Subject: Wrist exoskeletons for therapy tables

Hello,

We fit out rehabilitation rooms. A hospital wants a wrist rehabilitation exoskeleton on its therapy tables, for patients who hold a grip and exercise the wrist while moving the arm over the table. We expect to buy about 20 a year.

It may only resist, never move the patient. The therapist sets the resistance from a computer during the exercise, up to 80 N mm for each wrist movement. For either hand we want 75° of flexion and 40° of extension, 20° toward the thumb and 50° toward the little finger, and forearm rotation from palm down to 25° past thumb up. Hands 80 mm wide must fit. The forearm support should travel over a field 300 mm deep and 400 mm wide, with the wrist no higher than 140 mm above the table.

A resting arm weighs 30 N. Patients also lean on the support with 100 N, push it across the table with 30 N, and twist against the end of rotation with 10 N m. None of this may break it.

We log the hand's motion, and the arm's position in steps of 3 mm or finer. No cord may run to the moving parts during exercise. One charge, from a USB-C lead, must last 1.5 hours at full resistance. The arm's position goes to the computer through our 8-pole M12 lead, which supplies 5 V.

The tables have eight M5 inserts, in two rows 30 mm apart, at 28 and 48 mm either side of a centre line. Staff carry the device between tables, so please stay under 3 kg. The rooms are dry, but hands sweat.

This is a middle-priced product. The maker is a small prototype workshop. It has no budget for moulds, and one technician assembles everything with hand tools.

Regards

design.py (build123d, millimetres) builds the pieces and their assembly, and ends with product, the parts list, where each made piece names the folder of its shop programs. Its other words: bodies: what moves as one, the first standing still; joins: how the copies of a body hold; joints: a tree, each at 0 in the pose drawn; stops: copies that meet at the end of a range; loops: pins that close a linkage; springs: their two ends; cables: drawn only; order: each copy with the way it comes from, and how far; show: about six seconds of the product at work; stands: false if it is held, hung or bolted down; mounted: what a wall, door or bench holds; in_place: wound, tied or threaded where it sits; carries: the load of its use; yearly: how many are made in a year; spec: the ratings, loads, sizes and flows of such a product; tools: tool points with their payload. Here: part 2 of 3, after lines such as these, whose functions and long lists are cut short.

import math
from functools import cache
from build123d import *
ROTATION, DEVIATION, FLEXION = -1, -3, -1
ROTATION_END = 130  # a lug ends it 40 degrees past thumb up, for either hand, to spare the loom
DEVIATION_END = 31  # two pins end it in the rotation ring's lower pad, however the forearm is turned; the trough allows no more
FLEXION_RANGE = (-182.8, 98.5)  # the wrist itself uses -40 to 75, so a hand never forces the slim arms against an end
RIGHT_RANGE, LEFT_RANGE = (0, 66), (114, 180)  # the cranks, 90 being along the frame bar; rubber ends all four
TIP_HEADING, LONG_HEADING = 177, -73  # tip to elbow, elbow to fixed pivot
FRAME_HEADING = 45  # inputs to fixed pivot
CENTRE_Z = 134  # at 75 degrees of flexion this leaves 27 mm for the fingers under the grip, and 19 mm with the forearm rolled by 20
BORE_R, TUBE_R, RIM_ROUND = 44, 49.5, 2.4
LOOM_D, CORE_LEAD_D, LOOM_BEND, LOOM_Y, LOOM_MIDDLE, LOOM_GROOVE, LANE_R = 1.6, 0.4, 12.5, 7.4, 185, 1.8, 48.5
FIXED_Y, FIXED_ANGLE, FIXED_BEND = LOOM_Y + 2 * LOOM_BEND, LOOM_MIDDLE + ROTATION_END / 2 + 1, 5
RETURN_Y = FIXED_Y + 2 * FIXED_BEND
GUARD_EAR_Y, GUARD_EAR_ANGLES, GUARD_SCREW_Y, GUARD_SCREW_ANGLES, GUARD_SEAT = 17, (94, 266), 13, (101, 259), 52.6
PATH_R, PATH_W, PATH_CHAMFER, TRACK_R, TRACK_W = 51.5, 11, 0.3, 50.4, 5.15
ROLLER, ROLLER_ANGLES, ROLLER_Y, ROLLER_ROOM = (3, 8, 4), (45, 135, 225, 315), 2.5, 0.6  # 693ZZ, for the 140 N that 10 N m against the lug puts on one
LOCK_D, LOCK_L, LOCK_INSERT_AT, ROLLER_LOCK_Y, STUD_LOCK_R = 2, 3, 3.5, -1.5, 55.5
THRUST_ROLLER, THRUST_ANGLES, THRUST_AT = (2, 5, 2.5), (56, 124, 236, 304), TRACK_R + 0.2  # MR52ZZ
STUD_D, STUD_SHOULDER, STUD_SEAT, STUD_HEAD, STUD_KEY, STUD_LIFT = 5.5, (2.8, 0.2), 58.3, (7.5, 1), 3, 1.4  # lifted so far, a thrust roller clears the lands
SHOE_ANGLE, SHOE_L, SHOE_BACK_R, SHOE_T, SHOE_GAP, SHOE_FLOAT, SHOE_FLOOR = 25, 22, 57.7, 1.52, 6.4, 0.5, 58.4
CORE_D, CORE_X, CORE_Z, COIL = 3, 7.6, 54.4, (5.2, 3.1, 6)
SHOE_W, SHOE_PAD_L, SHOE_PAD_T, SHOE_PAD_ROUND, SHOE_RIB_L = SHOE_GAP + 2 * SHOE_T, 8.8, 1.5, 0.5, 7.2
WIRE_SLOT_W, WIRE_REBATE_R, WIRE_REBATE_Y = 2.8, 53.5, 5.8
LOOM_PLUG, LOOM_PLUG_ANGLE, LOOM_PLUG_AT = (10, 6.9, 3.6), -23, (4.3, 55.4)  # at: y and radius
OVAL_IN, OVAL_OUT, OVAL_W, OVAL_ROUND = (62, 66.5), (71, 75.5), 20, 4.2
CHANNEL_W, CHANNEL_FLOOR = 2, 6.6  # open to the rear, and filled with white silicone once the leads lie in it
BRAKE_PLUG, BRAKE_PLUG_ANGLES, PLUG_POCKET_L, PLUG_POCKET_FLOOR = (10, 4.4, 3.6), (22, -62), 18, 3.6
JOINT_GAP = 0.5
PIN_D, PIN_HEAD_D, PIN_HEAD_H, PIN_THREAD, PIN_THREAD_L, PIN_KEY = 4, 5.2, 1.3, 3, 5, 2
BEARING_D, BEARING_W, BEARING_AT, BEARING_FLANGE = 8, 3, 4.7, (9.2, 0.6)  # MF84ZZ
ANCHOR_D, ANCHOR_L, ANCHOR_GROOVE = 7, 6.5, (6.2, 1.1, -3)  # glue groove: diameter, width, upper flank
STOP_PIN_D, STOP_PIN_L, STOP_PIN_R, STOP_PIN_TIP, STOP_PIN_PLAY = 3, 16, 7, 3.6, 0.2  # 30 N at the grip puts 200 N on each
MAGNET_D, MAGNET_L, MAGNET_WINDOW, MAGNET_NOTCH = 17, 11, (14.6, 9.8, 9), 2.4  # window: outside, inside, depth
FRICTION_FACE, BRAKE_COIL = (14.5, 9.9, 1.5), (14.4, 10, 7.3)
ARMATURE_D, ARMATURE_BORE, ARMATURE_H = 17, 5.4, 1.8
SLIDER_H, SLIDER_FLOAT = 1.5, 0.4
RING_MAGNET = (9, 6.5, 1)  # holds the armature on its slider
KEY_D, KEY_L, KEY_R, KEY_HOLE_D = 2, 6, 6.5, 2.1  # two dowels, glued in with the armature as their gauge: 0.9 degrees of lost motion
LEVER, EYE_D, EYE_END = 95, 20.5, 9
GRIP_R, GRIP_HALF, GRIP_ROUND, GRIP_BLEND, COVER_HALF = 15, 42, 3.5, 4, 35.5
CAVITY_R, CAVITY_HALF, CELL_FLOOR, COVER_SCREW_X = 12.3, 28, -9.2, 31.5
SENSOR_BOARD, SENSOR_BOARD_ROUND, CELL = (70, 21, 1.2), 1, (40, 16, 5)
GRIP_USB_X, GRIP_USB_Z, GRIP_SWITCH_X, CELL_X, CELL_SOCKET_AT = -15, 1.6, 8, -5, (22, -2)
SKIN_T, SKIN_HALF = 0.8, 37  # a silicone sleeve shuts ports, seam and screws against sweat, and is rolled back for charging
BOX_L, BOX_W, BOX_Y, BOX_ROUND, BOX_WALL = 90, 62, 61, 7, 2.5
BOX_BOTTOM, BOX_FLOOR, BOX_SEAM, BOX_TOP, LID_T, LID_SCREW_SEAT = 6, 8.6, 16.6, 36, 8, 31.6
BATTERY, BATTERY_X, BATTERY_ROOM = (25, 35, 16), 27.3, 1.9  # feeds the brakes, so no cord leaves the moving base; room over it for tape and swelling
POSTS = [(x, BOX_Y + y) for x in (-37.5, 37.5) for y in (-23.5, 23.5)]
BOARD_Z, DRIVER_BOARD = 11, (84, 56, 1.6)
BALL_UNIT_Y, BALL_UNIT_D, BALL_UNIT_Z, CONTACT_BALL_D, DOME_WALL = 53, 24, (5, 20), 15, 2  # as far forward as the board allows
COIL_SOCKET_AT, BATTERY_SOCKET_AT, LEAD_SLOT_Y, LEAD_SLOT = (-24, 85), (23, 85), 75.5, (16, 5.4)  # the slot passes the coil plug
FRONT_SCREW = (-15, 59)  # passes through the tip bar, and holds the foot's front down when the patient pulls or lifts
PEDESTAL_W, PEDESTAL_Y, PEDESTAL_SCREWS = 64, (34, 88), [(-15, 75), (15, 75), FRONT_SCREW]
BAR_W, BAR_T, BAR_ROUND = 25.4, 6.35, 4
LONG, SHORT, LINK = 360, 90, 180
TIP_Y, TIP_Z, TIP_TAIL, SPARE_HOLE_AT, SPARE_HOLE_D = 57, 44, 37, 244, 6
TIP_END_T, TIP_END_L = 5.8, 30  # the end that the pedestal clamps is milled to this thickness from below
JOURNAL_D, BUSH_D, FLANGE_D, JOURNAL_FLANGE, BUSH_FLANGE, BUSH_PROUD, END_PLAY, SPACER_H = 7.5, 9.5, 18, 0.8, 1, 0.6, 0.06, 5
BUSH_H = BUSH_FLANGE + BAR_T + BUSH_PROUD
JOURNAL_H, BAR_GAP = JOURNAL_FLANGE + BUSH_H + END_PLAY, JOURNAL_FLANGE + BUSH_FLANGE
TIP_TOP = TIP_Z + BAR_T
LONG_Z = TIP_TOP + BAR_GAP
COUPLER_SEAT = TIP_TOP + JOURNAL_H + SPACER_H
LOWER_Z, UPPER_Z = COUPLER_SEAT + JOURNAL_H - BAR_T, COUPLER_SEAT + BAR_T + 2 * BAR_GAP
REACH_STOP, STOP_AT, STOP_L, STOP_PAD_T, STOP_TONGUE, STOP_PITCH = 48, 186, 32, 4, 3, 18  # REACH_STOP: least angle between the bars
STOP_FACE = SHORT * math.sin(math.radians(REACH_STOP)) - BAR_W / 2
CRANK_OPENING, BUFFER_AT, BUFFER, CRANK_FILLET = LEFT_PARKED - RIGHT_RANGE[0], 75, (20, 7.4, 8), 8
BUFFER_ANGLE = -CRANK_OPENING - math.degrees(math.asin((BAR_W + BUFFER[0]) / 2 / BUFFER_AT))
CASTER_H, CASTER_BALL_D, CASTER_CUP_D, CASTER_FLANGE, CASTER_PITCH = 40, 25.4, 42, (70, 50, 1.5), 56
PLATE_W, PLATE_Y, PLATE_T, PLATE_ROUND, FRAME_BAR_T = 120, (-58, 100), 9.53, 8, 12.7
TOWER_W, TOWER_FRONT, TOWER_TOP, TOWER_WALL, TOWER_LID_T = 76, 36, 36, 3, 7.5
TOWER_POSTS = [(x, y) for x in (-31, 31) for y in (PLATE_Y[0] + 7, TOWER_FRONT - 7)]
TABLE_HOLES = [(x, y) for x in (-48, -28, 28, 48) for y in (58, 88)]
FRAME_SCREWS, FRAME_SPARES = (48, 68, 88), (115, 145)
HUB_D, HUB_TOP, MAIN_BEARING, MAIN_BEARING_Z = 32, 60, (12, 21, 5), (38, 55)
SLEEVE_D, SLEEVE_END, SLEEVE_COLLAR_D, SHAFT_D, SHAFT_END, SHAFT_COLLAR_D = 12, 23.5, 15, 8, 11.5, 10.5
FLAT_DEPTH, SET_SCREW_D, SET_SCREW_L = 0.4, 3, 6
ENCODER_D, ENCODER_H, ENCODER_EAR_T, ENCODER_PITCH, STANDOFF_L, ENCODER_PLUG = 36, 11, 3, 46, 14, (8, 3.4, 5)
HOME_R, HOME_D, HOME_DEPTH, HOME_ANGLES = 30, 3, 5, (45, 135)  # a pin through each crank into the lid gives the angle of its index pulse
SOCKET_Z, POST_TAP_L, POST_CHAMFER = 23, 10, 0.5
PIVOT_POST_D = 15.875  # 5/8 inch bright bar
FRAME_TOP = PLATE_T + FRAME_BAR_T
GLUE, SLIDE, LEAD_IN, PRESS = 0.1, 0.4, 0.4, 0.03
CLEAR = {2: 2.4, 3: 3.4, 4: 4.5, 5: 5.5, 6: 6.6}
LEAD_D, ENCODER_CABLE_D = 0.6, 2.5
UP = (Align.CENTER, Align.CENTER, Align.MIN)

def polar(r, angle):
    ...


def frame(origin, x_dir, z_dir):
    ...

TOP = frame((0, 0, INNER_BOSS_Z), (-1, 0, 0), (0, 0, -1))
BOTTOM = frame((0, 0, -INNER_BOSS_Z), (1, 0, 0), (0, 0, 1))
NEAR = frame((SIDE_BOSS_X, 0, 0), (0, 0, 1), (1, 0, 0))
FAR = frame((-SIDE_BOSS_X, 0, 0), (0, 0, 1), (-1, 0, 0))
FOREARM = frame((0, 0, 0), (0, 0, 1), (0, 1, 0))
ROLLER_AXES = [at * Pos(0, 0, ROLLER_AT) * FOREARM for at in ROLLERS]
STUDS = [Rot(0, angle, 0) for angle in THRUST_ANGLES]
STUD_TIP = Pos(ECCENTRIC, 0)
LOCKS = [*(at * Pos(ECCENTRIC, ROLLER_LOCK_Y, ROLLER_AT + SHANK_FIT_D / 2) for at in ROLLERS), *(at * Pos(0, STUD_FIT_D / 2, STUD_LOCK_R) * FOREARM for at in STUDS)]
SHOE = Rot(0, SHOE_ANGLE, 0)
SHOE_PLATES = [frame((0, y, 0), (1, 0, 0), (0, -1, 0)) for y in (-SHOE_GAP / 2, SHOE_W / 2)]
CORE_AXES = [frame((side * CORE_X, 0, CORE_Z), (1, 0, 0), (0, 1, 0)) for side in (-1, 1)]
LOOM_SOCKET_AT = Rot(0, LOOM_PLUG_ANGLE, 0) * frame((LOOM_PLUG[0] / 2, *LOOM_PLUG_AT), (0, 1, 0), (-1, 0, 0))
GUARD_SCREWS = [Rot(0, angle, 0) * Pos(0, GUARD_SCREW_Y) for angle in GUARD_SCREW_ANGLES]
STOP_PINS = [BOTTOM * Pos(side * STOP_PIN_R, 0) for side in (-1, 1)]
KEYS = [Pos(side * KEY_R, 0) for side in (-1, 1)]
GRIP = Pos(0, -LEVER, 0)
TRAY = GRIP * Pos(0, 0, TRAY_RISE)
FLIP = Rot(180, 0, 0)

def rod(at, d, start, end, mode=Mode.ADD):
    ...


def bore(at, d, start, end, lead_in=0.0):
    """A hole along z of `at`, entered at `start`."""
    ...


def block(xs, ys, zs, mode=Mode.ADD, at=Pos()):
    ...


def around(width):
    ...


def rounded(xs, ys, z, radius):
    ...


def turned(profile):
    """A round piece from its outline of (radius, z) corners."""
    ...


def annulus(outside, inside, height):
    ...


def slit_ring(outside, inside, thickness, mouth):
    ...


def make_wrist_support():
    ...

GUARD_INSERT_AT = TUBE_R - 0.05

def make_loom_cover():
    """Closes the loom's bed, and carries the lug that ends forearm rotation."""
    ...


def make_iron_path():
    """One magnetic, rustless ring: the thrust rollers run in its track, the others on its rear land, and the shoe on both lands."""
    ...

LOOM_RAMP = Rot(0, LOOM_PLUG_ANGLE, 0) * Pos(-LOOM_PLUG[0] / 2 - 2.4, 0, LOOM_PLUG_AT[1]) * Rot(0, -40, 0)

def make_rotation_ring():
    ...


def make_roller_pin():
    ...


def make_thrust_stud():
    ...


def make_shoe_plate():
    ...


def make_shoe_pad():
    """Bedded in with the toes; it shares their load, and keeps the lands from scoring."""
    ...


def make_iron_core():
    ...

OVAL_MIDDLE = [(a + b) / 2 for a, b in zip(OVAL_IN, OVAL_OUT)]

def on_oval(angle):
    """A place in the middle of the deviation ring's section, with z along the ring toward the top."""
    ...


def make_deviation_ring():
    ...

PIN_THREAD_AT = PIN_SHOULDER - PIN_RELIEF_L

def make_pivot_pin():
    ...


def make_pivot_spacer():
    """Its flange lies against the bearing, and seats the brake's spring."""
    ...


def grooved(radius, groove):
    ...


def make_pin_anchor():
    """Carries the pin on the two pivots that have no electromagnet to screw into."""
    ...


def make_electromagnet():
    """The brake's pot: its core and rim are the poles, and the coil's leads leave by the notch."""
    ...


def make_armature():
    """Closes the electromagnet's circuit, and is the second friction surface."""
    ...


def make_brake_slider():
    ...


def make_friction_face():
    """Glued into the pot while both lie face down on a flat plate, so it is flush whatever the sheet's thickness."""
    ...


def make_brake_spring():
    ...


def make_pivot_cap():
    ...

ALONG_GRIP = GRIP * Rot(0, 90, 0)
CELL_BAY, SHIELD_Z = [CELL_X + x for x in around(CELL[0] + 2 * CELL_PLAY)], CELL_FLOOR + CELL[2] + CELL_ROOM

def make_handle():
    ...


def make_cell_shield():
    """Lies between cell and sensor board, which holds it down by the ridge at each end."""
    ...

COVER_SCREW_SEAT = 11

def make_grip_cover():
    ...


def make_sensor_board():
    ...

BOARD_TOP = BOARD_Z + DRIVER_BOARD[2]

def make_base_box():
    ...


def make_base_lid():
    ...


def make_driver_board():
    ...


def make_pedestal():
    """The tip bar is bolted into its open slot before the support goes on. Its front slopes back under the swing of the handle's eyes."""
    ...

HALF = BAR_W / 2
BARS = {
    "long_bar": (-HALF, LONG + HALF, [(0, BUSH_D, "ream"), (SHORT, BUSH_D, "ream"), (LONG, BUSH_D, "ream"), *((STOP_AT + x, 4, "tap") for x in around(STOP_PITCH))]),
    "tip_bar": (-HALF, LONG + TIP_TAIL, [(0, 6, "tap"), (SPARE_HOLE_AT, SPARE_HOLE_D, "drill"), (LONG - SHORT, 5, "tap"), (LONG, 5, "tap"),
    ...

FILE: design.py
SET_SCREW_AT = frame((0, 0, BAR_T / 2), (0, 1, 0), (-1, 0, 0))
BUFFER_HOLE = Pos(polar(BUFFER_AT, BUFFER_ANGLE))
FRONT_SCREW_HOLE = Rot(0, 0, -TIP_HEADING) * Pos(0, -TIP_Y) * Pos(*FRONT_SCREW)


def bar_outline(name):
    start, end, _ = BARS[name]
    with BuildSketch() as outline:
        with Locations(((start + end) / 2, 0)):
            RectangleRounded(end - start, BAR_W, BAR_ROUND)
        if name == "upper_crank":  # the arm that carries the buffer
            with Locations(Rot(0, 0, BUFFER_ANGLE) * Pos((BUFFER_AT + HALF) / 2, 0)):
                RectangleRounded(BUFFER_AT + HALF, BAR_W - 0.2, BAR_ROUND)
            fillet(outline.vertices().sort_by_distance(polar(BAR_W, BUFFER_ANGLE / 2))[0], CRANK_FILLET)
    return outline.sketch


def flat_bar(name, thickness=BAR_T):
    with BuildPart() as bar:
        extrude(bar_outline(name), thickness)
        for x, d, _ in BARS[name][2]:
            bore(Pos(x, 0), d, 0, thickness)
        if name.endswith("crank"):
            bore(SET_SCREW_AT, SET_SCREW_D, 0, BAR_W)
    return bar.part


def make_long_bar():
    return flat_bar("long_bar")


def make_tip_bar():
    with BuildPart() as bar:
        add(flat_bar("tip_bar"))
        block((-HALF, TIP_END_L), around(BAR_W), (0, BAR_T - TIP_END_T), Mode.SUBTRACT)
        bore(FRONT_SCREW_HOLE, CLEAR[4], 0, BAR_T)
    return bar.part


def make_parallel_bar():
    return flat_bar("parallel_bar")


def make_short_bar():
    return flat_bar("short_bar")


def make_coupler():
    return flat_bar("coupler")


def make_lower_crank():
    return flat_bar("lower_crank")


def make_upper_crank():
    with BuildPart() as crank:
        add(flat_bar("upper_crank"))
        bore(BUFFER_HOLE, 5, 0, BAR_T)
    return crank.part


def make_frame_bar():
    return flat_bar("frame_bar", FRAME_BAR_T)


JOURNAL_BORE, JOURNAL_FIT_D, BUSH_FIT_D, PIVOT_CHAMFER, SPACER_D = 5.1, JOURNAL_D - 0.05, BUSH_D + PRESS, 0.3, 14


def flanged(outside, flange, height):
    """The outline of a bush or journal, from its top down to the rim of its flange."""
    return [(outside / 2 - PIVOT_CHAMFER, height), (outside / 2, height - PIVOT_CHAMFER), (outside / 2, flange), (FLANGE_D / 2, flange)]


def make_bar_bush():
    return turned([*flanged(BUSH_FIT_D, BUSH_FLANGE, BUSH_H), (FLANGE_D / 2, 0), (JOURNAL_D / 2, 0), (JOURNAL_D / 2, BUSH_H)][::-1])


def make_pivot_journal():
    return turned([*flanged(JOURNAL_FIT_D, JOURNAL_FLANGE, JOURNAL_H), (FLANGE_D / 2, 0), (JOURNAL_BORE / 2, 0), (JOURNAL_BORE / 2, JOURNAL_H)][::-1])


def make_output_spacer():
    return annulus(SPACER_D, JOURNAL_BORE, SPACER_H)


def make_reach_stop():
    """Bears on the long bar's edge; the tongue under the bar only keeps it there."""
    face = STOP_PAD_T - STOP_FACE
    with BuildPart() as stop:
        extrude(rounded(around(STOP_L), (face, HALF - 4), 0, 1), -STOP_TONGUE)
        extrude(rounded(around(STOP_L), (face, -HALF), 0, 1), BAR_T)
        for x in around(STOP_PITCH):
            bore(Pos(x, 0), CLEAR[4], -STOP_TONGUE, 0)
    return stop.part


STOP_PAD = (STOP_L - 2, BAR_T + STOP_TONGUE)


def make_stop_pad():
    with BuildPart() as pad:
        extrude(rounded(around(STOP_PAD[0]), around(STOP_PAD[1]), 0, 1), STOP_PAD_T)
    return pad.part


def make_caster_spacer():
    length, width, _ = CASTER_FLANGE
    with BuildPart() as spacer:
        with BuildSketch():
            Ellipse(length / 2, width / 2 + 1)
        extrude(amount=TIP_Z - CASTER_H)
        fillet(spacer.edges().group_by(Axis.Z)[-1], 1.5)
        with Locations((-CASTER_PITCH / 2, 0), (0, 0), (CASTER_PITCH / 2, 0)):
            Hole(CLEAR[5] / 2)
    return spacer.part


def tower_outline(z, inset=0.0):
    return rounded(around(TOWER_W - 2 * inset), (PLATE_Y[0] + inset, TOWER_FRONT - inset), z, 7 - inset)


SOCKET_AT = frame((0, PLATE_Y[0], SOCKET_Z), (1, 0, 0), (0, -1, 0))
ENCODER_SCREWS = [(-ENCODER_PITCH / 2, 0), (ENCODER_PITCH / 2, 0)]
STANDOFFS = [(y, x) for x, y in ENCODER_SCREWS]
SPIGOT_D, SPIGOT_H, LID_SCREW_Z = 9, 1.4, 41.2
PLATE_TAPS = [*TOWER_POSTS, *((0, y) for y in FRAME_SCREWS)]


def make_carrier_base():
    with BuildPart() as base:
        extrude(rounded(around(PLATE_W), PLATE_Y, 0, PLATE_ROUND), PLATE_T)
        with Locations(*PLATE_TAPS):
            Hole(2)
        with Locations(*TABLE_HOLES):
            Hole(CLEAR[5] / 2)
    return base.part


def make_encoder_housing():
    with BuildPart() as housing:
        extrude(tower_outline(PLATE_T), TOWER_TOP - PLATE_T)
        extrude(tower_outline(PLATE_T, TOWER_WALL), TOWER_TOP, mode=Mode.SUBTRACT)
        for x, y in TOWER_POSTS:
            rod(Pos(x, y), 12, PLATE_T, TOWER_TOP)
            rod(Pos(x, y), SPIGOT_D, TOWER_TOP, TOWER_TOP + SPIGOT_H - 0.3)
            bore(Pos(x, y), CLEAR[4], PLATE_T, TOWER_TOP + SPIGOT_H)
        bore(SOCKET_AT, 12.4, 0, -TOWER_WALL)
    return housing.part


def make_bearing_lid():
    _, outside, width = MAIN_BEARING
    top = TOWER_TOP + TOWER_LID_T
    with BuildPart() as lid:
        extrude(tower_outline(TOWER_TOP), TOWER_LID_T)
        chamfer(lid.edges().group_by(Axis.Z)[-1], 1)
        rod(Pos(), HUB_D, top, HUB_TOP)
        chamfer(lid.edges().group_by(Axis.Z)[-1], 0.5)
        bore(Pos(), outside - 2, TOWER_TOP, HUB_TOP)
        bore(Pos(), outside - PRESS, TOWER_TOP, MAIN_BEARING_Z[0] + width, LEAD_IN)
        bore(Pos(), outside - PRESS, HUB_TOP, MAIN_BEARING_Z[1], LEAD_IN)
        for x, y in TOWER_POSTS:
            bore(Pos(x, y), CLEAR[4], TOWER_TOP, top)
            bore(Pos(x, y), 8.2, LID_SCREW_Z, top)
            bore(Pos(x, y), SPIGOT_D + 2 * SLIDE, TOWER_TOP, TOWER_TOP + SPIGOT_H)
        for x, y in ENCODER_SCREWS + STANDOFFS:
            bore(Pos(x, y), 4, TOWER_TOP, TOWER_TOP + 6.2)
        for angle in HOME_ANGLES:
            bore(Pos(polar(HOME_R, angle)), HOME_D, top, top - HOME_DEPTH)
    return lid.part


SLEEVE_TOP, SLEEVE_FIT_D, SHAFT_FIT_D = LOWER_Z + BAR_T, SLEEVE_D - 0.01, SHAFT_D - 0.04
CIRCLIP_GROOVE = (11.5, 1.1, MAIN_BEARING_Z[0] - 0.1)  # DIN 471 for 12: diameter, width, upper flank
E_CLIP_GROOVE = (6, 0.8, SLEEVE_END - 0.05)  # DIN 6799 size 6


def set_screw_flat(radius, z):
    block((-radius + FLAT_DEPTH, -radius - 1), around(2 * radius), (z + BAR_T / 2 - 2, z + BAR_T / 2 + 2), Mode.SUBTRACT)


def make_input_sleeve():
    r, collar = SLEEVE_FIT_D / 2, SLEEVE_COLLAR_D / 2
    with BuildPart() as sleeve:
        add(turned([(SHAFT_D / 2, SLEEVE_END), (r - LEAD_IN, SLEEVE_END), (r, SLEEVE_END + LEAD_IN), *grooved(r, CIRCLIP_GROOVE), (r, HUB_TOP), (collar, HUB_TOP),
                    (collar, LOWER_Z), (r, LOWER_Z), (r, SLEEVE_TOP - LEAD_IN), (r - LEAD_IN, SLEEVE_TOP), (SHAFT_D / 2, SLEEVE_TOP)]))
        set_screw_flat(r, LOWER_Z)
    return sleeve.part


def make_input_shaft():
    r, collar, top = SHAFT_FIT_D / 2, SHAFT_COLLAR_D / 2, UPPER_Z + BAR_T
    with BuildPart() as shaft:
        add(turned([(0, SHAFT_END), (r - LEAD_IN, SHAFT_END), (r, SHAFT_END + LEAD_IN), *grooved(r, E_CLIP_GROOVE), (r, SLEEVE_TOP), (collar, SLEEVE_TOP),
                    (collar, UPPER_Z), (r, UPPER_Z), (r, top - LEAD_IN), (r - LEAD_IN, top), (0, top)]))
        set_screw_flat(r, UPPER_Z)
    return shaft.part


PIVOT_POST_L, POST_HOLE_L = TIP_TOP - FRAME_TOP, POST_TAP_L + 2.5


def make_pivot_post():
    with BuildPart() as post:
        rod(Pos(), PIVOT_POST_D, 0, PIVOT_POST_L)
        chamfer(post.edges().filter_by(GeomType.CIRCLE), POST_CHAMFER)
        for start, way in ((0, 1), (PIVOT_POST_L, -1)):
            bore(Pos(), 5, start, start + way * POST_TAP_L)
            bore(Pos(), 4.2, start, start + way * POST_HOLE_L)
    return post.part


# ---------------------------------------------------------------- bought parts

def hex_socket(key, top, depth):
    with BuildSketch(Plane.XY.offset(top)) as hexagon:
        RegularPolygon(key / 2, 6, major_radius=False)
    extrude(hexagon.sketch, -depth, mode=Mode.SUBTRACT)


@cache
def cap_screw(d, length):
    head, key = {2: (3.8, 1.5), 4: (7, 3), 5: (8.5, 4)}[d]
    with BuildPart() as screw:
        rod(Pos(), head, 0, d)
        chamfer(screw.edges().sort_by(Axis.Z)[-1], d / 12)
        rod(Pos(), d, -length, 0)
        hex_socket(key, d, 0.55 * d)
    return screw.part


@cache
def button_screw(d, length):
    head, high, key = {3: (5.7, 1.65, 2), 4: (7.6, 2.2, 2.5), 5: (9.5, 2.75, 3), 6: (10.5, 3.3, 4)}[d]
    with BuildPart() as screw:
        with BuildSketch(Plane.XZ):
            with BuildLine():
                Polyline((0.2 * head, high), (0, high), (0, -length), (d / 2, -length), (d / 2, 0), (head / 2, 0), (head / 2, 0.15 * high))
                RadiusArc((head / 2, 0.15 * high), (0.2 * head, high), -0.55 * head)
            make_face()
        revolve(axis=Axis.Z)
        hex_socket(key, high, 0.6 * high)
    return screw.part


@cache
def set_screw(d, length):
    with BuildPart() as screw:
        rod(Pos(), d, -length, 0)
        chamfer(screw.edges().sort_by(Axis.Z)[0], 0.12 * d)
        hex_socket(d / 2, 0, 1.2)
    return screw.part


def hex_nut(d, across, high):
    with BuildPart() as nut:
        with BuildSketch():
            RegularPolygon(across / 2, 6, major_radius=False)
            Circle(d / 2, mode=Mode.SUBTRACT)
        extrude(amount=high)
    return nut.part


@cache
def insert(d, length):
    return turned([(d / 2, 0), (d / 2, -length), (d / 2 + 0.5, -length), (d / 2 + 0.5, 0)])


def lock_nut():
    with BuildPart() as nut:
        add(hex_nut(5, 8, 4.7))
        add(annulus(7.4, 5, 6.2))
    return nut.part


def ball(d):
    with BuildPart() as piece:
        Sphere(d / 2)
    return piece.part


def bearing_rings(inside, outside, width, flange=None):
    split_r, land = inside / 2 + 0.16 * (outside - inside), outside / 2 - 0.14 * (outside - inside)
    rim = [(outside / 2, width - flange[1]), (flange[0] / 2, width - flange[1]), (flange[0] / 2, width)] if flange else [(outside / 2, width)]
    return annulus(2 * split_r, inside, width), turned(
        [(split_r + 0.02, 0.3), (land, 0.3), (land, 0), (outside / 2, 0), *rim, (land, width), (land, width - 0.3), (split_r + 0.02, width - 0.3)])


def dowel(d, length):
    with BuildPart() as pin:
        rod(Pos(), d, 0, length)
        chamfer(pin.edges().filter_by(GeomType.CIRCLE), d / 10)
    return pin.part


def standoff():
    with BuildPart() as post:
        add(hex_nut(3, 5.5, STANDOFF_L))
        rod(Pos(), 3, 0, STANDOFF_L - 7)
        rod(Pos(), 3, -5, 0)
    return post.part


def ball_housing(profile, ball_d, flange=None):
    with BuildPart() as housing:
        add(turned(profile))
        if flange:
            with BuildSketch(Plane.XY.offset(CASTER_H)):
                Ellipse(flange[0] / 2, flange[1] / 2)
                with Locations((-CASTER_PITCH / 2, 0), (CASTER_PITCH / 2, 0)):
                    Circle(CLEAR[5] / 2, mode=Mode.SUBTRACT)
            extrude(amount=-flange[2])
        with Locations((0, 0, ball_d / 2)):
            Sphere(ball_d / 2 + 0.03, mode=Mode.SUBTRACT)
    return housing.part


ENCODER_HEADER = Rot(0, 0, 45) * frame((ENCODER_D / 2 - 2, 0, 7.5), (0, 1, 0), (1, 0, 0))


def encoder_body(hub_d):
    width, height, _ = ENCODER_PLUG
    with BuildPart() as body:
        rod(Pos(), ENCODER_D, 0, ENCODER_H)
        with BuildSketch():
            SlotCenterToCenter(ENCODER_PITCH, 8)
            with Locations(*ENCODER_SCREWS):
                Circle(1.8, mode=Mode.SUBTRACT)
        extrude(amount=ENCODER_EAR_T)
        block(around(width + 1.6), around(height + 1.6), (-1, 3.5), at=ENCODER_HEADER)
        block(around(width - PRESS), around(height - PRESS), (0, 3.5), Mode.SUBTRACT, ENCODER_HEADER)
        bore(Pos(), hub_d + 0.4, 0.7, ENCODER_H - 0.7)
        bore(Pos(), hub_d - 2, 0, ENCODER_H)
    return body.part


def panel_socket():
    return turned([(0, -12), (6, -12), (6, 0), (8.5, 0), (8.5, 3), (6, 3), (6, 12), (4.2, 12), (4.2, 4), (0, 4)])


def cuboid(length, width, height, hollow=None):
    with BuildPart() as piece:
        Box(length, width, height, align=UP)
        if hollow:
            block(around(hollow[0]), around(hollow[1]), (hollow[2], height), Mode.SUBTRACT)
    return piece.part


def wire_socket(length, width, height):
    """`length` is that of socket and plug together."""
    return cuboid(width, height, length - 3, (width - 1, height - 1, 3))


def wire_plug(length, width, height):
    with BuildPart() as plug:
        block(around(width - 1 + PRESS), around(height - 1 + PRESS), (3, length))
    return plug.part


# ---------------------------------------------------------------- where things stand

SUPPORT = Pos(0, 0, CENTRE_Z)
ROT = SUPPORT * Rot(0, ROTATION, 0)
DEV = ROT * Rot(0, 0, DEVIATION)
HANDLE = DEV * Rot(FLEXION, 0, 0)

F = Vector(0, TIP_Y)
C = F + polar(LONG, TIP_HEADING)
D = F + polar(LONG - SHORT, TIP_HEADING)
A = C + polar(LONG, LONG_HEADING)
B = A - polar(SHORT, LONG_HEADING)
E = B - polar(SHORT, TIP_HEADING)
M = A - polar(LINK, FRAME_HEADING)
OUTPUT_HEADING = math.degrees(math.atan2((E - M).Y, (E - M).X))
SPREAD = math.degrees(math.acos((E - M).length / (2 * LINK)))
LOWER_HEADING, UPPER_HEADING = OUTPUT_HEADING - SPREAD, OUTPUT_HEADING + SPREAD
LOWER_ELBOW, UPPER_ELBOW = M + polar(LINK, LOWER_HEADING), M + polar(LINK, UPPER_HEADING)


def on(point, z=0.0, heading=0.0):
    return Pos(point.X, point.Y, z) * Rot(0, 0, heading)


def lift(z):
    return Pos(0, 0, z)


CARRIER = on(M, 0, FRAME_HEADING - 90)
LOWER, UPPER = on(M, 0, LOWER_HEADING), on(M, 0, UPPER_HEADING)
CASTER, LONG_BAR = on(C, 0, TIP_HEADING), on(A, LONG_Z, LONG_HEADING + 180)
STOP = LONG_BAR * Pos(STOP_AT, 0)
STOP_PAD_AT = STOP * Pos(0, STOP_PAD_T - STOP_FACE, (BAR_T - STOP_TONGUE) / 2) * Rot(90, 0, 0)
UNDER_LID = CARRIER * lift(TOWER_TOP) * FLIP
ENCODERS = [UNDER_LID, UNDER_LID * lift(STANDOFF_L) * Rot(0, 0, 90)]
JOURNALS = [on(A, TIP_TOP), on(B, TIP_TOP), on(C, TIP_TOP), on(D, TIP_TOP), on(LOWER_ELBOW, LOWER_Z + BAR_T), on(UPPER_ELBOW, UPPER_Z) * FLIP,
            on(E, TIP_TOP), on(E, COUPLER_SEAT), on(E, COUPLER_SEAT + JOURNAL_H)]
PIVOTS = [DEV * TOP, DEV * BOTTOM, DEV * NEAR, DEV * FAR]
BRAKE_BOSSES, BRAKE_POCKETS = [DEV * TOP, DEV * FAR], [ROT * TOP, HANDLE * FAR]
BRAKE_SOCKETS = [DEV * on_oval(angle) * Pos(PLUG_POCKET_FLOOR + BRAKE_PLUG[1] / 2, 0, -BRAKE_PLUG[0] / 2) for angle in BRAKE_PLUG_ANGLES]
BUFFER_SEAT = UPPER * lift(UPPER_Z) * BUFFER_HOLE * FLIP
THRUST_AXES = [ROT * at * STUD_TIP * lift(THRUST_AT) for at in STUDS]
SHOE_AT = ROT * SHOE
CORES = [SHOE_AT * at for at in CORE_AXES]
SPRING_SEATS = [*(at * lift(ARMATURE_H) for at in BRAKE_POCKETS), SHOE_AT * lift(PATH_R + SHOE_PAD_T)]
LOOM_SOCKET = ROT * LOOM_SOCKET_AT
CELL_SOCKETS = [HANDLE * TRAY * Pos(*CELL_SOCKET_AT), Pos(*BATTERY_SOCKET_AT, BOARD_TOP)]
COIL_SOCKET = Pos(*COIL_SOCKET_AT, BOARD_TOP)
CABLE_TIE = (7, LOOM_D + 0.2, 2)  # pulled tight round the loom, it is too wide for the slot above it; a plain ring
HUB_GAP = 1.1  # from an encoder's base to its hub, set with the encoder's own gauge

if __name__ == "__main__":
    pivot_inner, pivot_outer = bearing_rings(PIN_D, BEARING_D, BEARING_W, BEARING_FLANGE)
    main_inner, main_outer = bearing_rings(*MAIN_BEARING)
    roller_inner, roller_outer = bearing_rings(*ROLLER)
    thrust_inner, thrust_outer = bearing_rings(*THRUST_ROLLER)
    roller_pin, stud, spacer = make_roller_pin(), make_thrust_stud(), make_pivot_spacer()
    core, shoe_plate, pot, anchor, armature = make_iron_core(), make_shoe_plate(), make_electromagnet(), make_pin_anchor(), make_armature()
    pin, cap, slider, face, spring = make_pivot_pin(), make_pivot_cap(), make_brake_slider(), make_friction_face(), make_brake_spring()
    bush, journal, coupler = make_bar_bush(), make_pivot_journal(), make_coupler()
    nut, washer = lock_nut(), annulus(9, 4.3, 0.8)
    cup, unit, (low, high) = CASTER_CUP_D / 2, BALL_UNIT_D / 2, BALL_UNIT_Z
    caster_cup = ball_housing([(0, 10), (cup - 7.5, 10), (cup - 6, 18), (cup - 3, 20), (cup, CASTER_H), (0, CASTER_H)], CASTER_BALL_D, CASTER_FLANGE)
    contact_cup = ball_housing([(0, low), (unit, low), (unit, high), (0, high)], CONTACT_BALL_D)
    assembly = Compound(children=[
        CARRIER * make_carrier_base(),  # Carrier base-1
        CARRIER * make_encoder_housing(),  # Encoder housing-1
        CARRIER * make_bearing_lid(),  # Bearing lid-1
        on(M, PLATE_T, FRAME_HEADING) * make_frame_bar(),  # Frame bar-1
        on(A, FRAME_TOP) * make_pivot_post(),  # Pivot post-1
        on(A, PLATE_T) * FLIP * cap_screw(5, 20),  # Pivot post screw-1
        *[CARRIER * Pos(x, y, LID_SCREW_Z) * button_screw(4, 40) for x, y in TOWER_POSTS],  # Lid screw

        *[CARRIER * Pos(0, y, FRAME_TOP) * cap_screw(4, 20) for y in FRAME_SCREWS],  # Frame bar screw
        *[on(M, z) * main_inner for z in MAIN_BEARING_Z],  # Input bearing inner
        *[on(M, z) * main_outer for z in MAIN_BEARING_Z],  # Input bearing outer
        LOWER * make_input_sleeve(),  # Input sleeve-1
        UPPER * make_input_shaft(),  # Input shaft-1
        LOWER * lift(CIRCLIP_GROOVE[2] - 1) * slit_ring(15.4, CIRCLIP_GROOVE[0], 1, 2),  # Circlip-1
        UPPER * lift(E_CLIP_GROOVE[2] - 0.7) * slit_ring(12, E_CLIP_GROOVE[0], 0.7, 5.2),  # E-clip-1
        ENCODERS[0] * encoder_body(SLEEVE_D + 4),  # Sleeve encoder-1
        ENCODERS[0] * lift(HUB_GAP) * slit_ring(SLEEVE_D + 4, SLEEVE_FIT_D - 2 * PRESS, ENCODER_H - 2 * HUB_GAP, 1),  # Sleeve encoder hub-1
        ENCODERS[1] * encoder_body(SHAFT_D + 4),  # Shaft encoder-1
        ENCODERS[1] * lift(HUB_GAP) * slit_ring(SHAFT_D + 4, SHAFT_FIT_D - 2 * PRESS, ENCODER_H - 2 * HUB_GAP, 1),  # Shaft encoder hub-1
        *[at * ENCODER_HEADER * cuboid(*ENCODER_PLUG) for at in ENCODERS],  # Encoder plug
        *[UNDER_LID * Pos(x, y) * insert(3, 5) for x, y in ENCODER_SCREWS + STANDOFFS],  # Insert M3
        *[UNDER_LID * Pos(x, y) * standoff() for x, y in STANDOFFS],  # Standoff
        *[at * Pos(x, y, ENCODER_EAR_T) * button_screw(3, 8) for at in ENCODERS for x, y in ENCODER_SCREWS],  # Encoder screw
        CARRIER * SOCKET_AT * panel_socket(),  # Encoder socket-1
        CARRIER * SOCKET_AT * lift(-TOWER_WALL) * FLIP * hex_nut(12, 15, 3),  # Socket nut-1
        LOWER * lift(LOWER_Z) * make_lower_crank(),  # Lower crank-1
        UPPER * lift(UPPER_Z) * make_upper_crank(),  # Upper crank-1
        LOWER * lift(LOWER_Z) * SET_SCREW_AT * lift(SLEEVE_FIT_D / 2 - FLAT_DEPTH + SET_SCREW_L) * set_screw(SET_SCREW_D, SET_SCREW_L),  # Crank set screw-1
        UPPER * lift(UPPER_Z) * SET_SCREW_AT * lift(SHAFT_FIT_D / 2 - FLAT_DEPTH + SET_SCREW_L) * set_screw(SET_SCREW_D, SET_SCREW_L),  # Crank set screw-2
        on(LOWER_ELBOW, COUPLER_SEAT + JOURNAL_H + BAR_GAP, UPPER_HEADING) * coupler,  # Coupler-1
        on(UPPER_ELBOW, COUPLER_SEAT + BAR_GAP, LOWER_HEADING) * coupler,  # Coupler-2
        LONG_BAR * make_long_bar(),  # Long bar-1
        STOP * make_reach_stop(),  # Reach stop-1
        STOP_PAD_AT * make_stop_pad(),  # Stop pad-1
        *[STOP * Pos(x, 0, -STOP_TONGUE) * FLIP * button_screw(4, 8) for x in around(STOP_PITCH)],  # Stop screw
        on(D, LONG_Z, LONG_HEADING) * make_parallel_bar(),  # Parallel bar-1
        on(E, TIP_Z, TIP_HEADING) * make_short_bar(),  # Short bar-1
        on(F, TIP_Z, TIP_HEADING) * make_tip_bar(),  # Tip bar-1
        *[at * journal for at in (*JOURNALS, BUFFER_SEAT)],  # Pivot journal
        BUFFER_SEAT * lift(JOURNAL_FLANGE) * annulus(*BUFFER),  # Swing buffer-1
        *[at * lift(JOURNAL_FLANGE) * bush for at in JOURNALS],  # Bar bush
        on(E, TIP_TOP + JOURNAL_H) * make_output_spacer(),  # Output spacer-1
        *[at * lift(JOURNAL_H) * button_screw(5, 16) for at in (*JOURNALS[:6], BUFFER_SEAT)],  # Pivot screw
        JOURNALS[-1] * lift(JOURNAL_H) * button_screw(5, 40),  # Output screw-1
        *[CASTER * Pos(x, 0, TIP_TOP) * button_screw(5, 20) for x in around(CASTER_PITCH)],  # Caster screw
        *[CASTER * Pos(x, 0, CASTER_H - CASTER_FLANGE[2]) * FLIP * nut for x in around(CASTER_PITCH)],  # Caster nut
        CASTER * lift(CASTER_H) * make_caster_spacer(),  # Caster spacer-1
        CASTER * caster_cup,  # Caster cup-1
        CASTER * lift(CASTER_BALL_D / 2) * ball(CASTER_BALL_D),  # Caster ball-1
        Pos() * make_base_box(),  # Base box-1
        Pos() * make_base_lid(),  # Base lid-1
        Pos() * make_pedestal(),  # Pedestal-1
        Pos(0, BALL_UNIT_Y) * contact_cup,  # Contact cup-1
        Pos(0, BALL_UNIT_Y, CONTACT_BALL_D / 2) * ball(CONTACT_BALL_D),  # Contact ball-1
        Pos(0, BOX_Y, BOARD_Z) * make_driver_board(),  # Driver board-1
        COIL_SOCKET * cuboid(9.9, 4.5, 6, (8.9, 3.5, 1.5)),  # Coil socket-1
        COIL_SOCKET * lift(1.5) * cuboid(8.9 + PRESS, 3.5 + PRESS, 6.5),  # Coil plug-1
        Pos(BATTERY_X, BOX_Y, BOX_FLOOR) * cuboid(*BATTERY),  # Battery-1
        Pos(0, LEAD_SLOT_Y, BOX_TOP - LID_T) * FLIP * annulus(*CABLE_TIE),  # Cable tie-1
        *[Pos(x, y, BOARD_TOP) * FLIP * insert(3, 5) for x, y in POSTS],  # Insert M3
        *[Pos(x, y, BOX_BOTTOM + 2) * FLIP * button_screw(3, 10) for x, y in POSTS],  # Box screw
        *[Pos(x, y, TIP_TOP) * FLIP * insert(4, 6) for x, y in PEDESTAL_SCREWS],  # Insert M4
        *[Pos(x, y, LID_SCREW_SEAT) * FLIP * washer for x, y in PEDESTAL_SCREWS],  # Pedestal washer
        *[Pos(x, y, LID_SCREW_SEAT - 0.8) * FLIP * cap_screw(4, 25) for x, y in PEDESTAL_SCREWS],  # Pedestal screw
        on(F, LID_SCREW_SEAT) * FLIP * annulus(12, 6.4, 1.6),  # Mount washer-1
        on(F, LID_SCREW_SEAT - 1.6) * FLIP * button_screw(6, 20),  # Mount bolt-1
        SUPPORT * make_wrist_support(),  # Wrist support-1
        SUPPORT * make_loom_cover(),  # Loom cover-1
        *[SUPPORT * at * lift(GUARD_INSERT_AT) * insert(3, 3) for at in GUARD_SCREWS],  # Loom cover insert
        *[SUPPORT * at * lift(GUARD_SEAT) * button_screw(3, 6) for at in GUARD_SCREWS],  # Loom cover screw
        SUPPORT * FOREARM * make_iron_path(),  # Iron path-1
        ROT * make_rotation_ring(),  # Rotation ring-1
        *[ROT * at * lift(ROLLER_Y) * roller_inner for at in ROLLER_AXES],  # Roller inner
        *[ROT * at * lift(ROLLER_Y) * roller_outer for at in ROLLER_AXES],  # Roller outer
        *[ROT * at * roller_pin for at in ROLLER_AXES],  # Roller pin
        *[ROT * at * lift(LOCK_INSERT_AT) * insert(LOCK_D, LOCK_L) for at in LOCKS],  # Lock insert
        *[ROT * at * lift(LOCK_L) * set_screw(LOCK_D, LOCK_L) for at in LOCKS],  # Lock screw
        *[at * thrust_inner for at in THRUST_AXES],  # Thrust roller inner
        *[at * thrust_outer for at in THRUST_AXES],  # Thrust roller outer
        *[ROT * at * stud for at in STUDS],  # Thrust stud
        *[at * lift(-SHOE_W / 2) * core for at in CORES],  # Iron core
        *[SHOE_AT * at * shoe_plate for at in SHOE_PLATES],  # Shoe plate
        *[at * lift(-COIL[2] / 2) * annulus(*COIL) for at in CORES],  # Coil
        SHOE_AT * lift(PATH_R) * make_shoe_pad(),  # Shoe pad-1
        LOOM_SOCKET * wire_socket(*LOOM_PLUG),  # Loom socket-1
        LOOM_SOCKET * wire_plug(*LOOM_PLUG),  # Loom plug-1
        DEV * make_deviation_ring(),  # Deviation ring-1
        *[DEV * at * lift(STOP_PIN_TIP - STOP_PIN_L) * dowel(STOP_PIN_D, STOP_PIN_L) for at in STOP_PINS],  # Stop pin
        *[at * pin for at in PIVOTS],  # Pivot pin
        *[at * lift(BEARING_AT) * FLIP * spacer for at in PIVOTS],  # Pivot spacer
        *[at * lift(BEARING_AT) * pivot_inner for at in PIVOTS],  # Pivot bearing inner
        *[at * lift(BEARING_AT) * pivot_outer for at in PIVOTS],  # Pivot bearing outer
        *[DEV * at * anchor for at in (BOTTOM, NEAR)],  # Pin anchor
        *[at * pot for at in BRAKE_BOSSES],  # Electromagnet
        *[at * lift(-MAGNET_WINDOW[2]) * annulus(*BRAKE_COIL) for at in BRAKE_BOSSES],  # Brake coil
        *[at * lift(-FRICTION_FACE[2]) * face for at in BRAKE_BOSSES],  # Friction face
        *[at * wire_socket(*BRAKE_PLUG) for at in BRAKE_SOCKETS],  # Brake socket
        *[at * wire_plug(*BRAKE_PLUG) for at in BRAKE_SOCKETS],  # Brake plug
        *[at * armature for at in BRAKE_POCKETS],  # Armature
        *[at * key * lift(JOINT_GAP) * dowel(KEY_D, KEY_L) for at in BRAKE_POCKETS for key in KEYS],  # Brake dowel
        *[at * lift(ARMATURE_H) * slider for at in BRAKE_POCKETS],  # Brake slider
        *[at * lift(ARMATURE_H) * annulus(*RING_MAGNET) for at in BRAKE_POCKETS],  # Permanent magnet
        *[at * spring for at in SPRING_SEATS],  # Brake spring
        HANDLE * make_handle(),  # Handle-1
        *[HANDLE * at * lift(EYE_END) * cap for at in (NEAR, FAR)],  # Pivot cap
        HANDLE * make_grip_cover(),  # Grip cover-1
        HANDLE * ALONG_GRIP * lift(-SKIN_HALF) * annulus(2 * GRIP_R, 2 * (GRIP_R - SKIN_T), 2 * SKIN_HALF),  # Grip sleeve-1
        HANDLE * TRAY * lift(-SENSOR_BOARD[2]) * make_sensor_board(),  # Sensor board-1
        HANDLE * TRAY * Pos(CELL_X, 0, CELL_FLOOR) * cuboid(*CELL),  # Cell-1
        HANDLE * TRAY * lift(SHIELD_Z) * make_cell_shield(),  # Cell shield-1
        *[at * cuboid(7.9, 4.5, 6, (6.9, 3.5, 1.5)) for at in CELL_SOCKETS],  # Cell socket
        *[at * lift(1.5) * cuboid(6.9 + PRESS, 3.5 + PRESS, 5.5) for at in CELL_SOCKETS],  # Cell plug
        *[HANDLE * TRAY * Pos(x, 0, -SENSOR_BOARD[2]) * insert(2, 4) for x in around(2 * COVER_SCREW_X)],  # Insert M2
        *[HANDLE * GRIP * Pos(x, 0, COVER_SCREW_SEAT) * cap_screw(2, 16) for x in around(2 * COVER_SCREW_X)],  # Cover screw
    ])


# ---------------------------------------------------------------- product

def copies(piece, *numbers):
    return [f"{piece}-{n}" for n in numbers]


def point(at, *xyz):
    return [round(v, 3) for v in (at * Pos(*xyz)).position]


def way(at, *xyz):
    return [round(v, 5) for v in (at * Pos(*xyz)).position - at.position]


def made(folder, material, finish, **more):
    return {"folder": folder, "material": material, "finish": finish, **more}


def bought(name, finish, material, grams, **more):
    return {"bought": name, "finish": finish, "material": material, "grams": grams, **more}


def thread(male, d, pitch, start, end):
    return {"male": male, "d": d, "pitch": pitch, "from": [0, 0, start], "to": [0, 0, end]}


def hinge(name, parent, child, at, axis=(0, 0, 1), **more):
    return {"name": name, "type": "hinge", "on": parent, "moves": child, "at": point(at, 0, 0, 0), "axis": way(at, *axis), **more}


def put(names, at=Pos(), toward=(0, 0, 1), travel=40):
    return {"put": [names] if isinstance(names, str) else names, "from": way(at, *toward), "travel": travel}


def group(name, first, *steps):
    return {"group": name, "steps": [{"put": [first] if isinstance(first, str) else first}, *steps]}


def cable(d, finish, *runs):
    """A cable through corners, given as (body, place, corners); each corner is rounded to a little over three diameters."""
    corners = [(body, (at * Pos(*p)).position) for body, at, ps in runs for p in ps]
    legs = [(b[1] - a[1]).normalized() for a, b in zip(corners, corners[1:])]
    through = [(*corners[0], legs[0])]
    for (body, p), u, v in zip(corners[1:], legs, legs[1:]):
        reach = 3.2 * d * math.tan(math.radians(u.get_angle(v)) / 2)
        through += [(body, p - u * reach, u), (body, p + v * reach, v)] if reach > 0.6 * d else [(body, p, (u + v).normalized())]
    through.append((*corners[-1], legs[-1]))
    return {"d": d, "finish": finish, "through": [[body, [round(v, 2) for v in p], [round(v, 3) for v in u]] for body, p, u in through]}


def spot(r, y, angle):
    return r * math.sin(math.radians(angle)), y, r * math.cos(math.radians(angle))


def along_ring(radii, y, first, last):
    steps = math.ceil(abs(last - first) / 12)
    angles = [first + (last - first) * k / steps for k in range(steps + 1)]
    return [(spot(radii[0], y, a)[0], y, spot(radii[1], y, a)[2]) for a in angles]


POLES = {-1: "red plastic", 1: "black plastic"}
CELL_POLES = {-1: "red plastic", 0: "white plastic", 1: "black plastic"}
GROOVE_RUN, LANE_RUN, REBATE_RUN = TUBE_R - LOOM_GROOVE / 2, LANE_R + LOOM_D / 2 + 0.1, WIRE_REBATE_R - 0.8
LOOM_START = BOX_TOP - LID_T - CABLE_TIE[2] - 1  # its sheath begins under the cable tie


def u_turn(radii, ys, angle, way_round):
    """Half a circle on the tube, from one lane to the next."""
    reach = way_round * math.degrees(abs(ys[0] - ys[1]) / 2 / LANE_RUN)
    return [spot(radii[0] + (radii[1] - radii[0]) * k / 12, sum(ys) / 2 + (ys[0] - ys[1]) / 2 * math.cos(k * math.pi / 12), angle + reach * math.sin(k * math.pi / 12))
            for k in range(1, 12)]


def loom():
    bend, lane, (y, _) = LOOM_MIDDLE + ROTATION / 2, [LANE_RUN] * 2, LOOM_PLUG_AT
    return cable(LOOM_D, "white plastic", ("tip", SUPPORT, [
        (0, LEAD_SLOT_Y, LOOM_START - CENTRE_Z), (0, LEAD_SLOT_Y, -GROOVE_RUN), (0, RETURN_Y, -GROOVE_RUN), *along_ring([GROOVE_RUN] * 2, RETURN_Y, 190, FIXED_ANGLE),
        *u_turn((GROOVE_RUN, LANE_RUN), (RETURN_Y, FIXED_Y), FIXED_ANGLE, 1), *along_ring(lane, FIXED_Y, FIXED_ANGLE, bend), *u_turn(lane, (FIXED_Y, LOOM_Y), bend, -1)]),
        ("rotation ring", ROT, along_ring(lane, LOOM_Y, bend - ROTATION, 360 + LOOM_PLUG_ANGLE - 28)),
        ("rotation ring", ROT * LOOM_RAMP, [(-13, LOOM_Y, 0), (-7, LOOM_Y, 0), (0, y, 0)]), ("rotation ring", LOOM_SOCKET, [(0, 0, LOOM_PLUG[0])]))


def box_core(n):
    """From the loom to the coil plug, with slack to lower the box; the red one is common to all coils."""
    (x, y), (dx, dy, _) = COIL_SOCKET_AT, polar(0.75 * CORE_LEAD_D, 90 * n)
    x, step = x + 2 * n - 3, 0.6 * n
    return cable(CORE_LEAD_D, POLES[1 if n else -1], ("tip", Pos(), [
        (dx, LEAD_SLOT_Y + dy, LOOM_START + 1), (dx, LEAD_SLOT_Y + dy, 18 + step), (10, LEAD_SLOT_Y + dy, 18 + step), (10, y - 3 - step, 24.5),
        (x, y - 3 - step, 24.5), (x, y, 24.5), (x, y, BOARD_TOP + 8)]))


def in_rebate(n, pole, angle):
    """Where a lead of brake n lies in the rotation ring's rebate; the shoe is the third."""
    return spot(REBATE_RUN - 0.35 * pole, LOOM_Y + 0.7 * (0.5 - n), angle)


def from_socket(n, pole):
    """From the loom's socket down into the rebate; the three red leads share one contact."""
    contact = 1.25 * (0.5 - n if pole > 0 else 1.5)
    return [("rotation ring", LOOM_SOCKET, [(contact, 0, 0), (contact, 0, -1.8)]),
            ("rotation ring", ROT, [in_rebate(n, pole, LOOM_PLUG_ANGLE + turn) for turn in (11.8, 16.5)])]


def to_coil(side, pole, y):
    """The last stretch of a lead, from the rebate along a chase and in to one of the shoe's coils."""
    corner = SHOE_ANGLE + side * math.degrees(math.asin((SHOE_L / 2 + 0.8) / REBATE_RUN))
    r = REBATE_RUN - 0.35 * pole
    return [spot(r, LOOM_Y, corner), spot(r, y, corner), spot(REBATE_RUN, y, corner - side * 3.5)]


def shoe_lead(pole):
    return cable(LEAD_D, POLES[pole], *from_socket(2, pole), ("rotation ring", ROT, [
        *[in_rebate(2, pole, angle) for angle in range(4, SHOE_ANGLE + 12 * pole, 12)], *to_coil(pole, pole, 0.5)]))


def shoe_link():
    return cable(LEAD_D, POLES[-1], ("rotation ring", ROT, [*to_coil(-1, 1, -0.5)[::-1], in_rebate(0, 0, SHOE_ANGLE), *to_coil(1, -1, -0.5)]))


def in_channel(pole, y, first, last):
    return along_ring([r + 0.4 * pole for r in OVAL_MIDDLE], y, first, last)


def plug_lead(n, pole):
    """From the loom's socket, up through the nose, round a slack loop behind the top pivot, and along the channel to brake n's plug."""
    angle = BRAKE_PLUG_ANGLES[n]
    side, x, y = math.copysign(1, angle), 0.4 * pole, 12.3 + 0.9 * n
    return cable(LEAD_D, POLES[pole], *from_socket(n, pole),
                 ("rotation ring", ROT, [in_rebate(n, pole, math.degrees(x / REBATE_RUN)), (x, 9 - n, 56), (x, y, 56.6), (x, y, 62), (x, y + 5, 66)]),
                 ("deviation ring", DEV, [(x + side * 2, 13, OVAL_MIDDLE[1] + x), *in_channel(pole, CHANNEL_FLOOR + 0.6, side * 6, angle - side * 8)]),
                 ("deviation ring", BRAKE_SOCKETS[n], [(0, -side * x, BRAKE_PLUG[0])]))


def brake_lead(n, pole):
    """From brake n's socket along the channel, and through the pot's notch to its coil."""
    angle, x = BRAKE_PLUG_ANGLES[n], 0.4 * pole
    side, y, coil = math.copysign(1, angle), OVAL_W / 2 - 0.6, BRAKE_COIL[0] / 2
    leave = [(0, -side * x, 0), (-0.8, -side * x, -3), (3.7, -side * x, -3), (3.7, -side * x, 3)] if side > 0 else [(0, -side * x, 0), (0, -side * x, -1)]
    onward = in_channel(pole, y, angle - 6, 3) if side > 0 else in_channel(pole, y, angle - 11, -87)
    return cable(LEAD_D, POLES[pole], ("deviation ring", BRAKE_SOCKETS[n], leave), ("deviation ring", DEV, onward),
                 ("deviation ring", BRAKE_BOSSES[n], [(x, y, -8.6), (x, y, -4), (x, coil, -3)]))


def cell_lead(k, finish):
    """From the end of the cell, round the edge of the sensor board, into the plug."""
    x, y, z = CELL_SOCKET_AT[0] + 2 * k, CELL_SOCKET_AT[1], CELL_FLOOR + 3
    return cable(LEAD_D, finish, ("handle", HANDLE * TRAY, [(CELL[0] / 2 + CELL_X, k, z), (x, k, z), (x, -11.1, -2.7), (x, -11.1, 2), (x, -5, 9), (x, y, 9), (x, y, 7)]))


def battery_lead(k, finish):
    """From the end of the battery, over the wall of its bay, into the plug."""
    x, y, end, z = BATTERY_SOCKET_AT[0] + 2 * k, BATTERY_SOCKET_AT[1], BOX_Y + BATTERY[1] / 2, BOX_SEAM + 1
    return cable(LEAD_D, finish, ("tip", Pos(), [(x, end, z), (x, end + 2.4, z), (x, end + 2.4, 25), (x, y, 25), (x, y, BOARD_TOP + 7)]))


def encoder_cable(at, side):
    """Once round the encoders to the socket: slack enough to plug it in beside the open housing."""
    z, r, rear = (at * ENCODER_HEADER).position.Z, 30, -PLATE_Y[0] - 12
    return cable(ENCODER_CABLE_D, "grey plastic", ("frame", at * ENCODER_HEADER, [(0, 0, ENCODER_PLUG[2])]), ("frame", CARRIER * Rot(90, 0, 0), [
        spot(r - 0.5, z, side * 45), spot(r + 1.5, z, side * 66), *along_ring((r, r), z, side * 88, side * 310), (-2 * side, SOCKET_Z + 2 * side, rear - 7), (-2 * side, SOCKET_Z + 2 * side, rear)]))


WHITE, BLUE, SILVER = "#eef0ec plastic", "#0a47b8 plastic", "aluminium"
ALLOY, STEEL = "aluminium 6061-T6", "steel"
PIVOT_BEARING, INPUT_BEARING = "flanged ball bearing MF84ZZ 4x8x3", "BEARING 6801"
ROLLER_BEARING, THRUST_BEARING = "ball bearing 693ZZ 3x8x4", "ball bearing MR52ZZ 2x5x2.5"
SHAFT_ENCODER, SLEEVE_ENCODER = (f"modular incremental encoder 1000 ppr with index, 5 V, {d} mm slit spring-clip hub" for d in (SHAFT_D, SLEEVE_D))
CASTER_UNIT, CONTACT_UNIT = "flanged ball transfer unit 25.4 mm", "plain-bodied ball transfer unit 15 mm, 24 x 20"
TWO, THREE, FOUR, EIGHT = range(1, 3), range(1, 4), range(1, 5), range(1, 9)
DOWN, FORWARD, REARWARD = (0, 0, -1), (0, -1, 0), (0, 1, 0)
RIGHT_POSE, LEFT_POSE = (heading - FRAME_HEADING + 90 for heading in (LOWER_HEADING, UPPER_HEADING))
LOWER_RANGE, UPPER_RANGE = ([round(limit - pose, 2) for limit in limits] for limits, pose in ((RIGHT_RANGE, RIGHT_POSE), (LEFT_RANGE, LEFT_POSE)))
WRIST = {name: [limit - pose for limit in limits] for name, limits, pose in (
    ("rotation", around(2 * ROTATION_END), ROTATION), ("deviation", around(2 * DEVIATION_END), DEVIATION), ("flexion", FLEXION_RANGE, FLEXION))}
BRAKES = (("deviation", "rotation ring", "Rotation ring-1"), ("flexion", "handle", "Handle-1"))
SHOE_COPIES = ["Shoe pad-1", *[c for p in ("Shoe plate", "Iron core", "Coil") for c in copies(p, *TWO)]]
BUSHED = {"Long bar-1": (1, 2, 3), "Parallel bar-1": (4, 7), "Coupler-1": (5, 9), "Coupler-2": (6, 8)}


def with_bushes(bar):
    return [bar, *copies("Bar bush", *BUSHED[bar])]


def bushing(bar):
    return [put(f"Bar bush-{n}", JOURNALS[n - 1], DOWN) for n in BUSHED[bar]]


def slider_copies(n):
    return [f"Armature-{n}", f"Brake slider-{n}", f"Permanent magnet-{n}"]


def pair(piece, n):
    return copies(piece, 2 * n - 1, 2 * n)


def rings(bearing, n):
    return [f"{bearing} inner-{n}", f"{bearing} outer-{n}"]


def fit_brake(n):
    at = BRAKE_POCKETS[n - 1]
    return [put(pair("Brake dowel", n), at, DOWN), put(f"@slider {n}", at, DOWN)]


def fit_pivot(n, *spring):
    """All of a pivot goes in from the side of its pin's head."""
    return [put(names, PIVOTS[n - 1], travel=20) for names in (*spring, f"Pivot spacer-{n}", rings("Pivot bearing", n), f"Pivot pin-{n}")]


def backed_off():
    """The studs, not yet locked, stand lifted while the path slides in; all eccentrics are then set with the deviation ring swung aside."""
    return {"aside": {c: way(ROT * at, 0, 0, STUD_LIFT) for n, at in enumerate(STUDS, 1) for c in (f"Thrust stud-{n}", *rings("Thrust roller", n))}}


def pressed_back(n):
    """Slider n, pushed to the floor of its pocket while the deviation ring slides past."""
    return {"aside": {copy: way(BRAKE_POCKETS[n - 1], 0, 0, SLIDER_FLOAT) for copy in slider_copies(n)}}


product = {
    "name": "Passive wrist rehabilitation gimbal on a pantograph",
    "yearly": 20,
    "pieces": {
        "Wrist support": made("wrist_support", "PLA", WHITE),
        "Loom cover": made("loom_cover", "PLA", WHITE),
        "Iron path": made("iron_path", "stainless steel 430", "stainless steel"),
        "Rotation ring": made("rotation_ring", "PLA", WHITE),
        "Roller pin": made("roller_pin", "stainless steel 303", "stainless steel"),
        "Thrust stud": made("thrust_stud", "mild steel S235", "blackened steel"),
        "Iron core": made("iron_core", "mild steel S235", "blackened steel"),
        "Shoe plate": made("shoe_plate", "mild steel S235", "blackened steel"),
        "Shoe pad": made("shoe_pad", "rubber NBR", "black rubber"),  # the same sheet as the friction faces
        "Deviation ring": made("deviation_ring", "PLA", WHITE),
        "Pivot pin": made("pivot_pin", "stainless steel 303", "stainless steel", threads=[thread(True, PIN_THREAD, 0.5, PIN_THREAD_AT, -PIN_THREAD_L)]),
        "Pivot spacer": made("pivot_spacer", "stainless steel 303", "stainless steel"),
        "Pin anchor": made("pin_anchor", "phosphor bronze", "bronze", threads=[thread(False, PIN_THREAD, 0.5, 0, -ANCHOR_L)]),
        "Electromagnet": made("electromagnet", "mild steel S235", "blackened steel", threads=[thread(False, PIN_THREAD, 0.5, 0, -MAGNET_L)]),
        "Armature": made("armature", "mild steel S235", "blackened steel"),
        "Brake slider": made("brake_slider", "PLA", BLUE),
        "Friction face": made("friction_face", "rubber NBR", "black rubber"),  # a hard, NBR-bonded friction sheet
        "Brake spring": made("brake_spring", "stainless steel 304", "stainless steel"),
        "Handle": made("handle", "PLA", WHITE),
        "Pivot cap": made("pivot_cap", "PLA", WHITE),
        "Grip cover": made("grip_cover", "PLA", WHITE),
        "Cell shield": made("cell_shield", "PLA", WHITE),
        "Sensor board": made("sensor_board", "FR4", "green"),
        "Base box": made("base_box", "PLA", BLUE),
        "Base lid": made("base_lid", "PLA", BLUE),
        "Pedestal": made("pedestal", "PLA", BLUE),
        "Driver board": made("driver_board", "FR4", "green"),
        **{name.replace("_", " ").capitalize(): made(name, ALLOY, SILVER) for name in BARS},

        "Bar bush": made("bar_bush", "phosphor bronze", "bronze"),
        "Pivot journal": made("pivot_journal", "stainless steel 303", "stainless steel"),
        "Output spacer": made("output_spacer", ALLOY, SILVER),
        "Reach stop": made("reach_stop", "PLA", WHITE),
        "Stop pad": made("stop_pad", "rubber EPDM", "black rubber"),
        "Caster spacer": made("caster_spacer", "PLA", "#d9a93c plastic"),
        "Carrier base": made("carrier_base", ALLOY, "white paint"),
        "Encoder housing": made("encoder_housing", "PLA", WHITE),
        "Bearing lid": made("bearing_lid", "PLA", WHITE),
        "Input sleeve": made("input_sleeve", "phosphor bronze", "bronze"),
        "Input shaft": made("input_shaft", "stainless steel 303", "stainless steel"),
        "Pivot post": made("pivot_post", ALLOY, SILVER),
        "Roller inner": bought(ROLLER_BEARING, STEEL, STEEL, 0.25),
        "Roller outer": bought(ROLLER_BEARING, STEEL, STEEL, 0.6),
        "Thrust roller inner": bought(THRUST_BEARING, STEEL, STEEL, 0.07),
        "Thrust roller outer": bought(THRUST_BEARING, STEEL, STEEL, 0.13),
        "Lock insert": {"bought": f"INSERT M{LOCK_D}x{LOCK_L}"},
        "Lock screw": {"bought": f"ISO4026 M{LOCK_D}x{LOCK_L}"},
        "Coil": bought("self-bonded coil 1.65 V 0.36 W, 7.5 ohm", "copper", "copper", 0.5),
        "Brake coil": bought("self-bonded coil 3.3 V 0.5 W, 21 ohm", "copper", "copper", 3.5),
        "Stop pin": {"bought": f"ISO2338 {STOP_PIN_D}x{STOP_PIN_L}"},
        "Loom socket": bought("keyed 4-way wire-to-wire socket, 1.25 mm pitch", "white plastic", "PA6", 0.2),
        "Loom plug": bought("keyed 4-way plug, 1.25 mm pitch", "white plastic", "PA6", 0.1),
        "Brake dowel": {"bought": f"ISO2338 {KEY_D}x{KEY_L}"},
        "Brake socket": bought("keyed 2-way wire-to-wire socket, 1.25 mm pitch", "white plastic", "PA6", 0.1),
        "Brake plug": bought("keyed 2-way plug, 1.25 mm pitch", "white plastic", "PA6", 0.1),
        "Permanent magnet": bought("neodymium ring magnet 9 x 6.5 x 1", "nickel", "neodymium", 0.2),
        "Pivot bearing inner": bought(PIVOT_BEARING, STEEL, STEEL, 0.2),
        "Pivot bearing outer": bought(PIVOT_BEARING, STEEL, STEEL, 0.5),
        "Grip sleeve": bought("silicone sleeve 30 x 74, wall 0.8", WHITE, "silicone", 6),
        "Cell": bought("lithium polymer cell 501640, 3.7 V 280 mAh, with protection circuit and thermistor", "silver", "aluminium", 7),
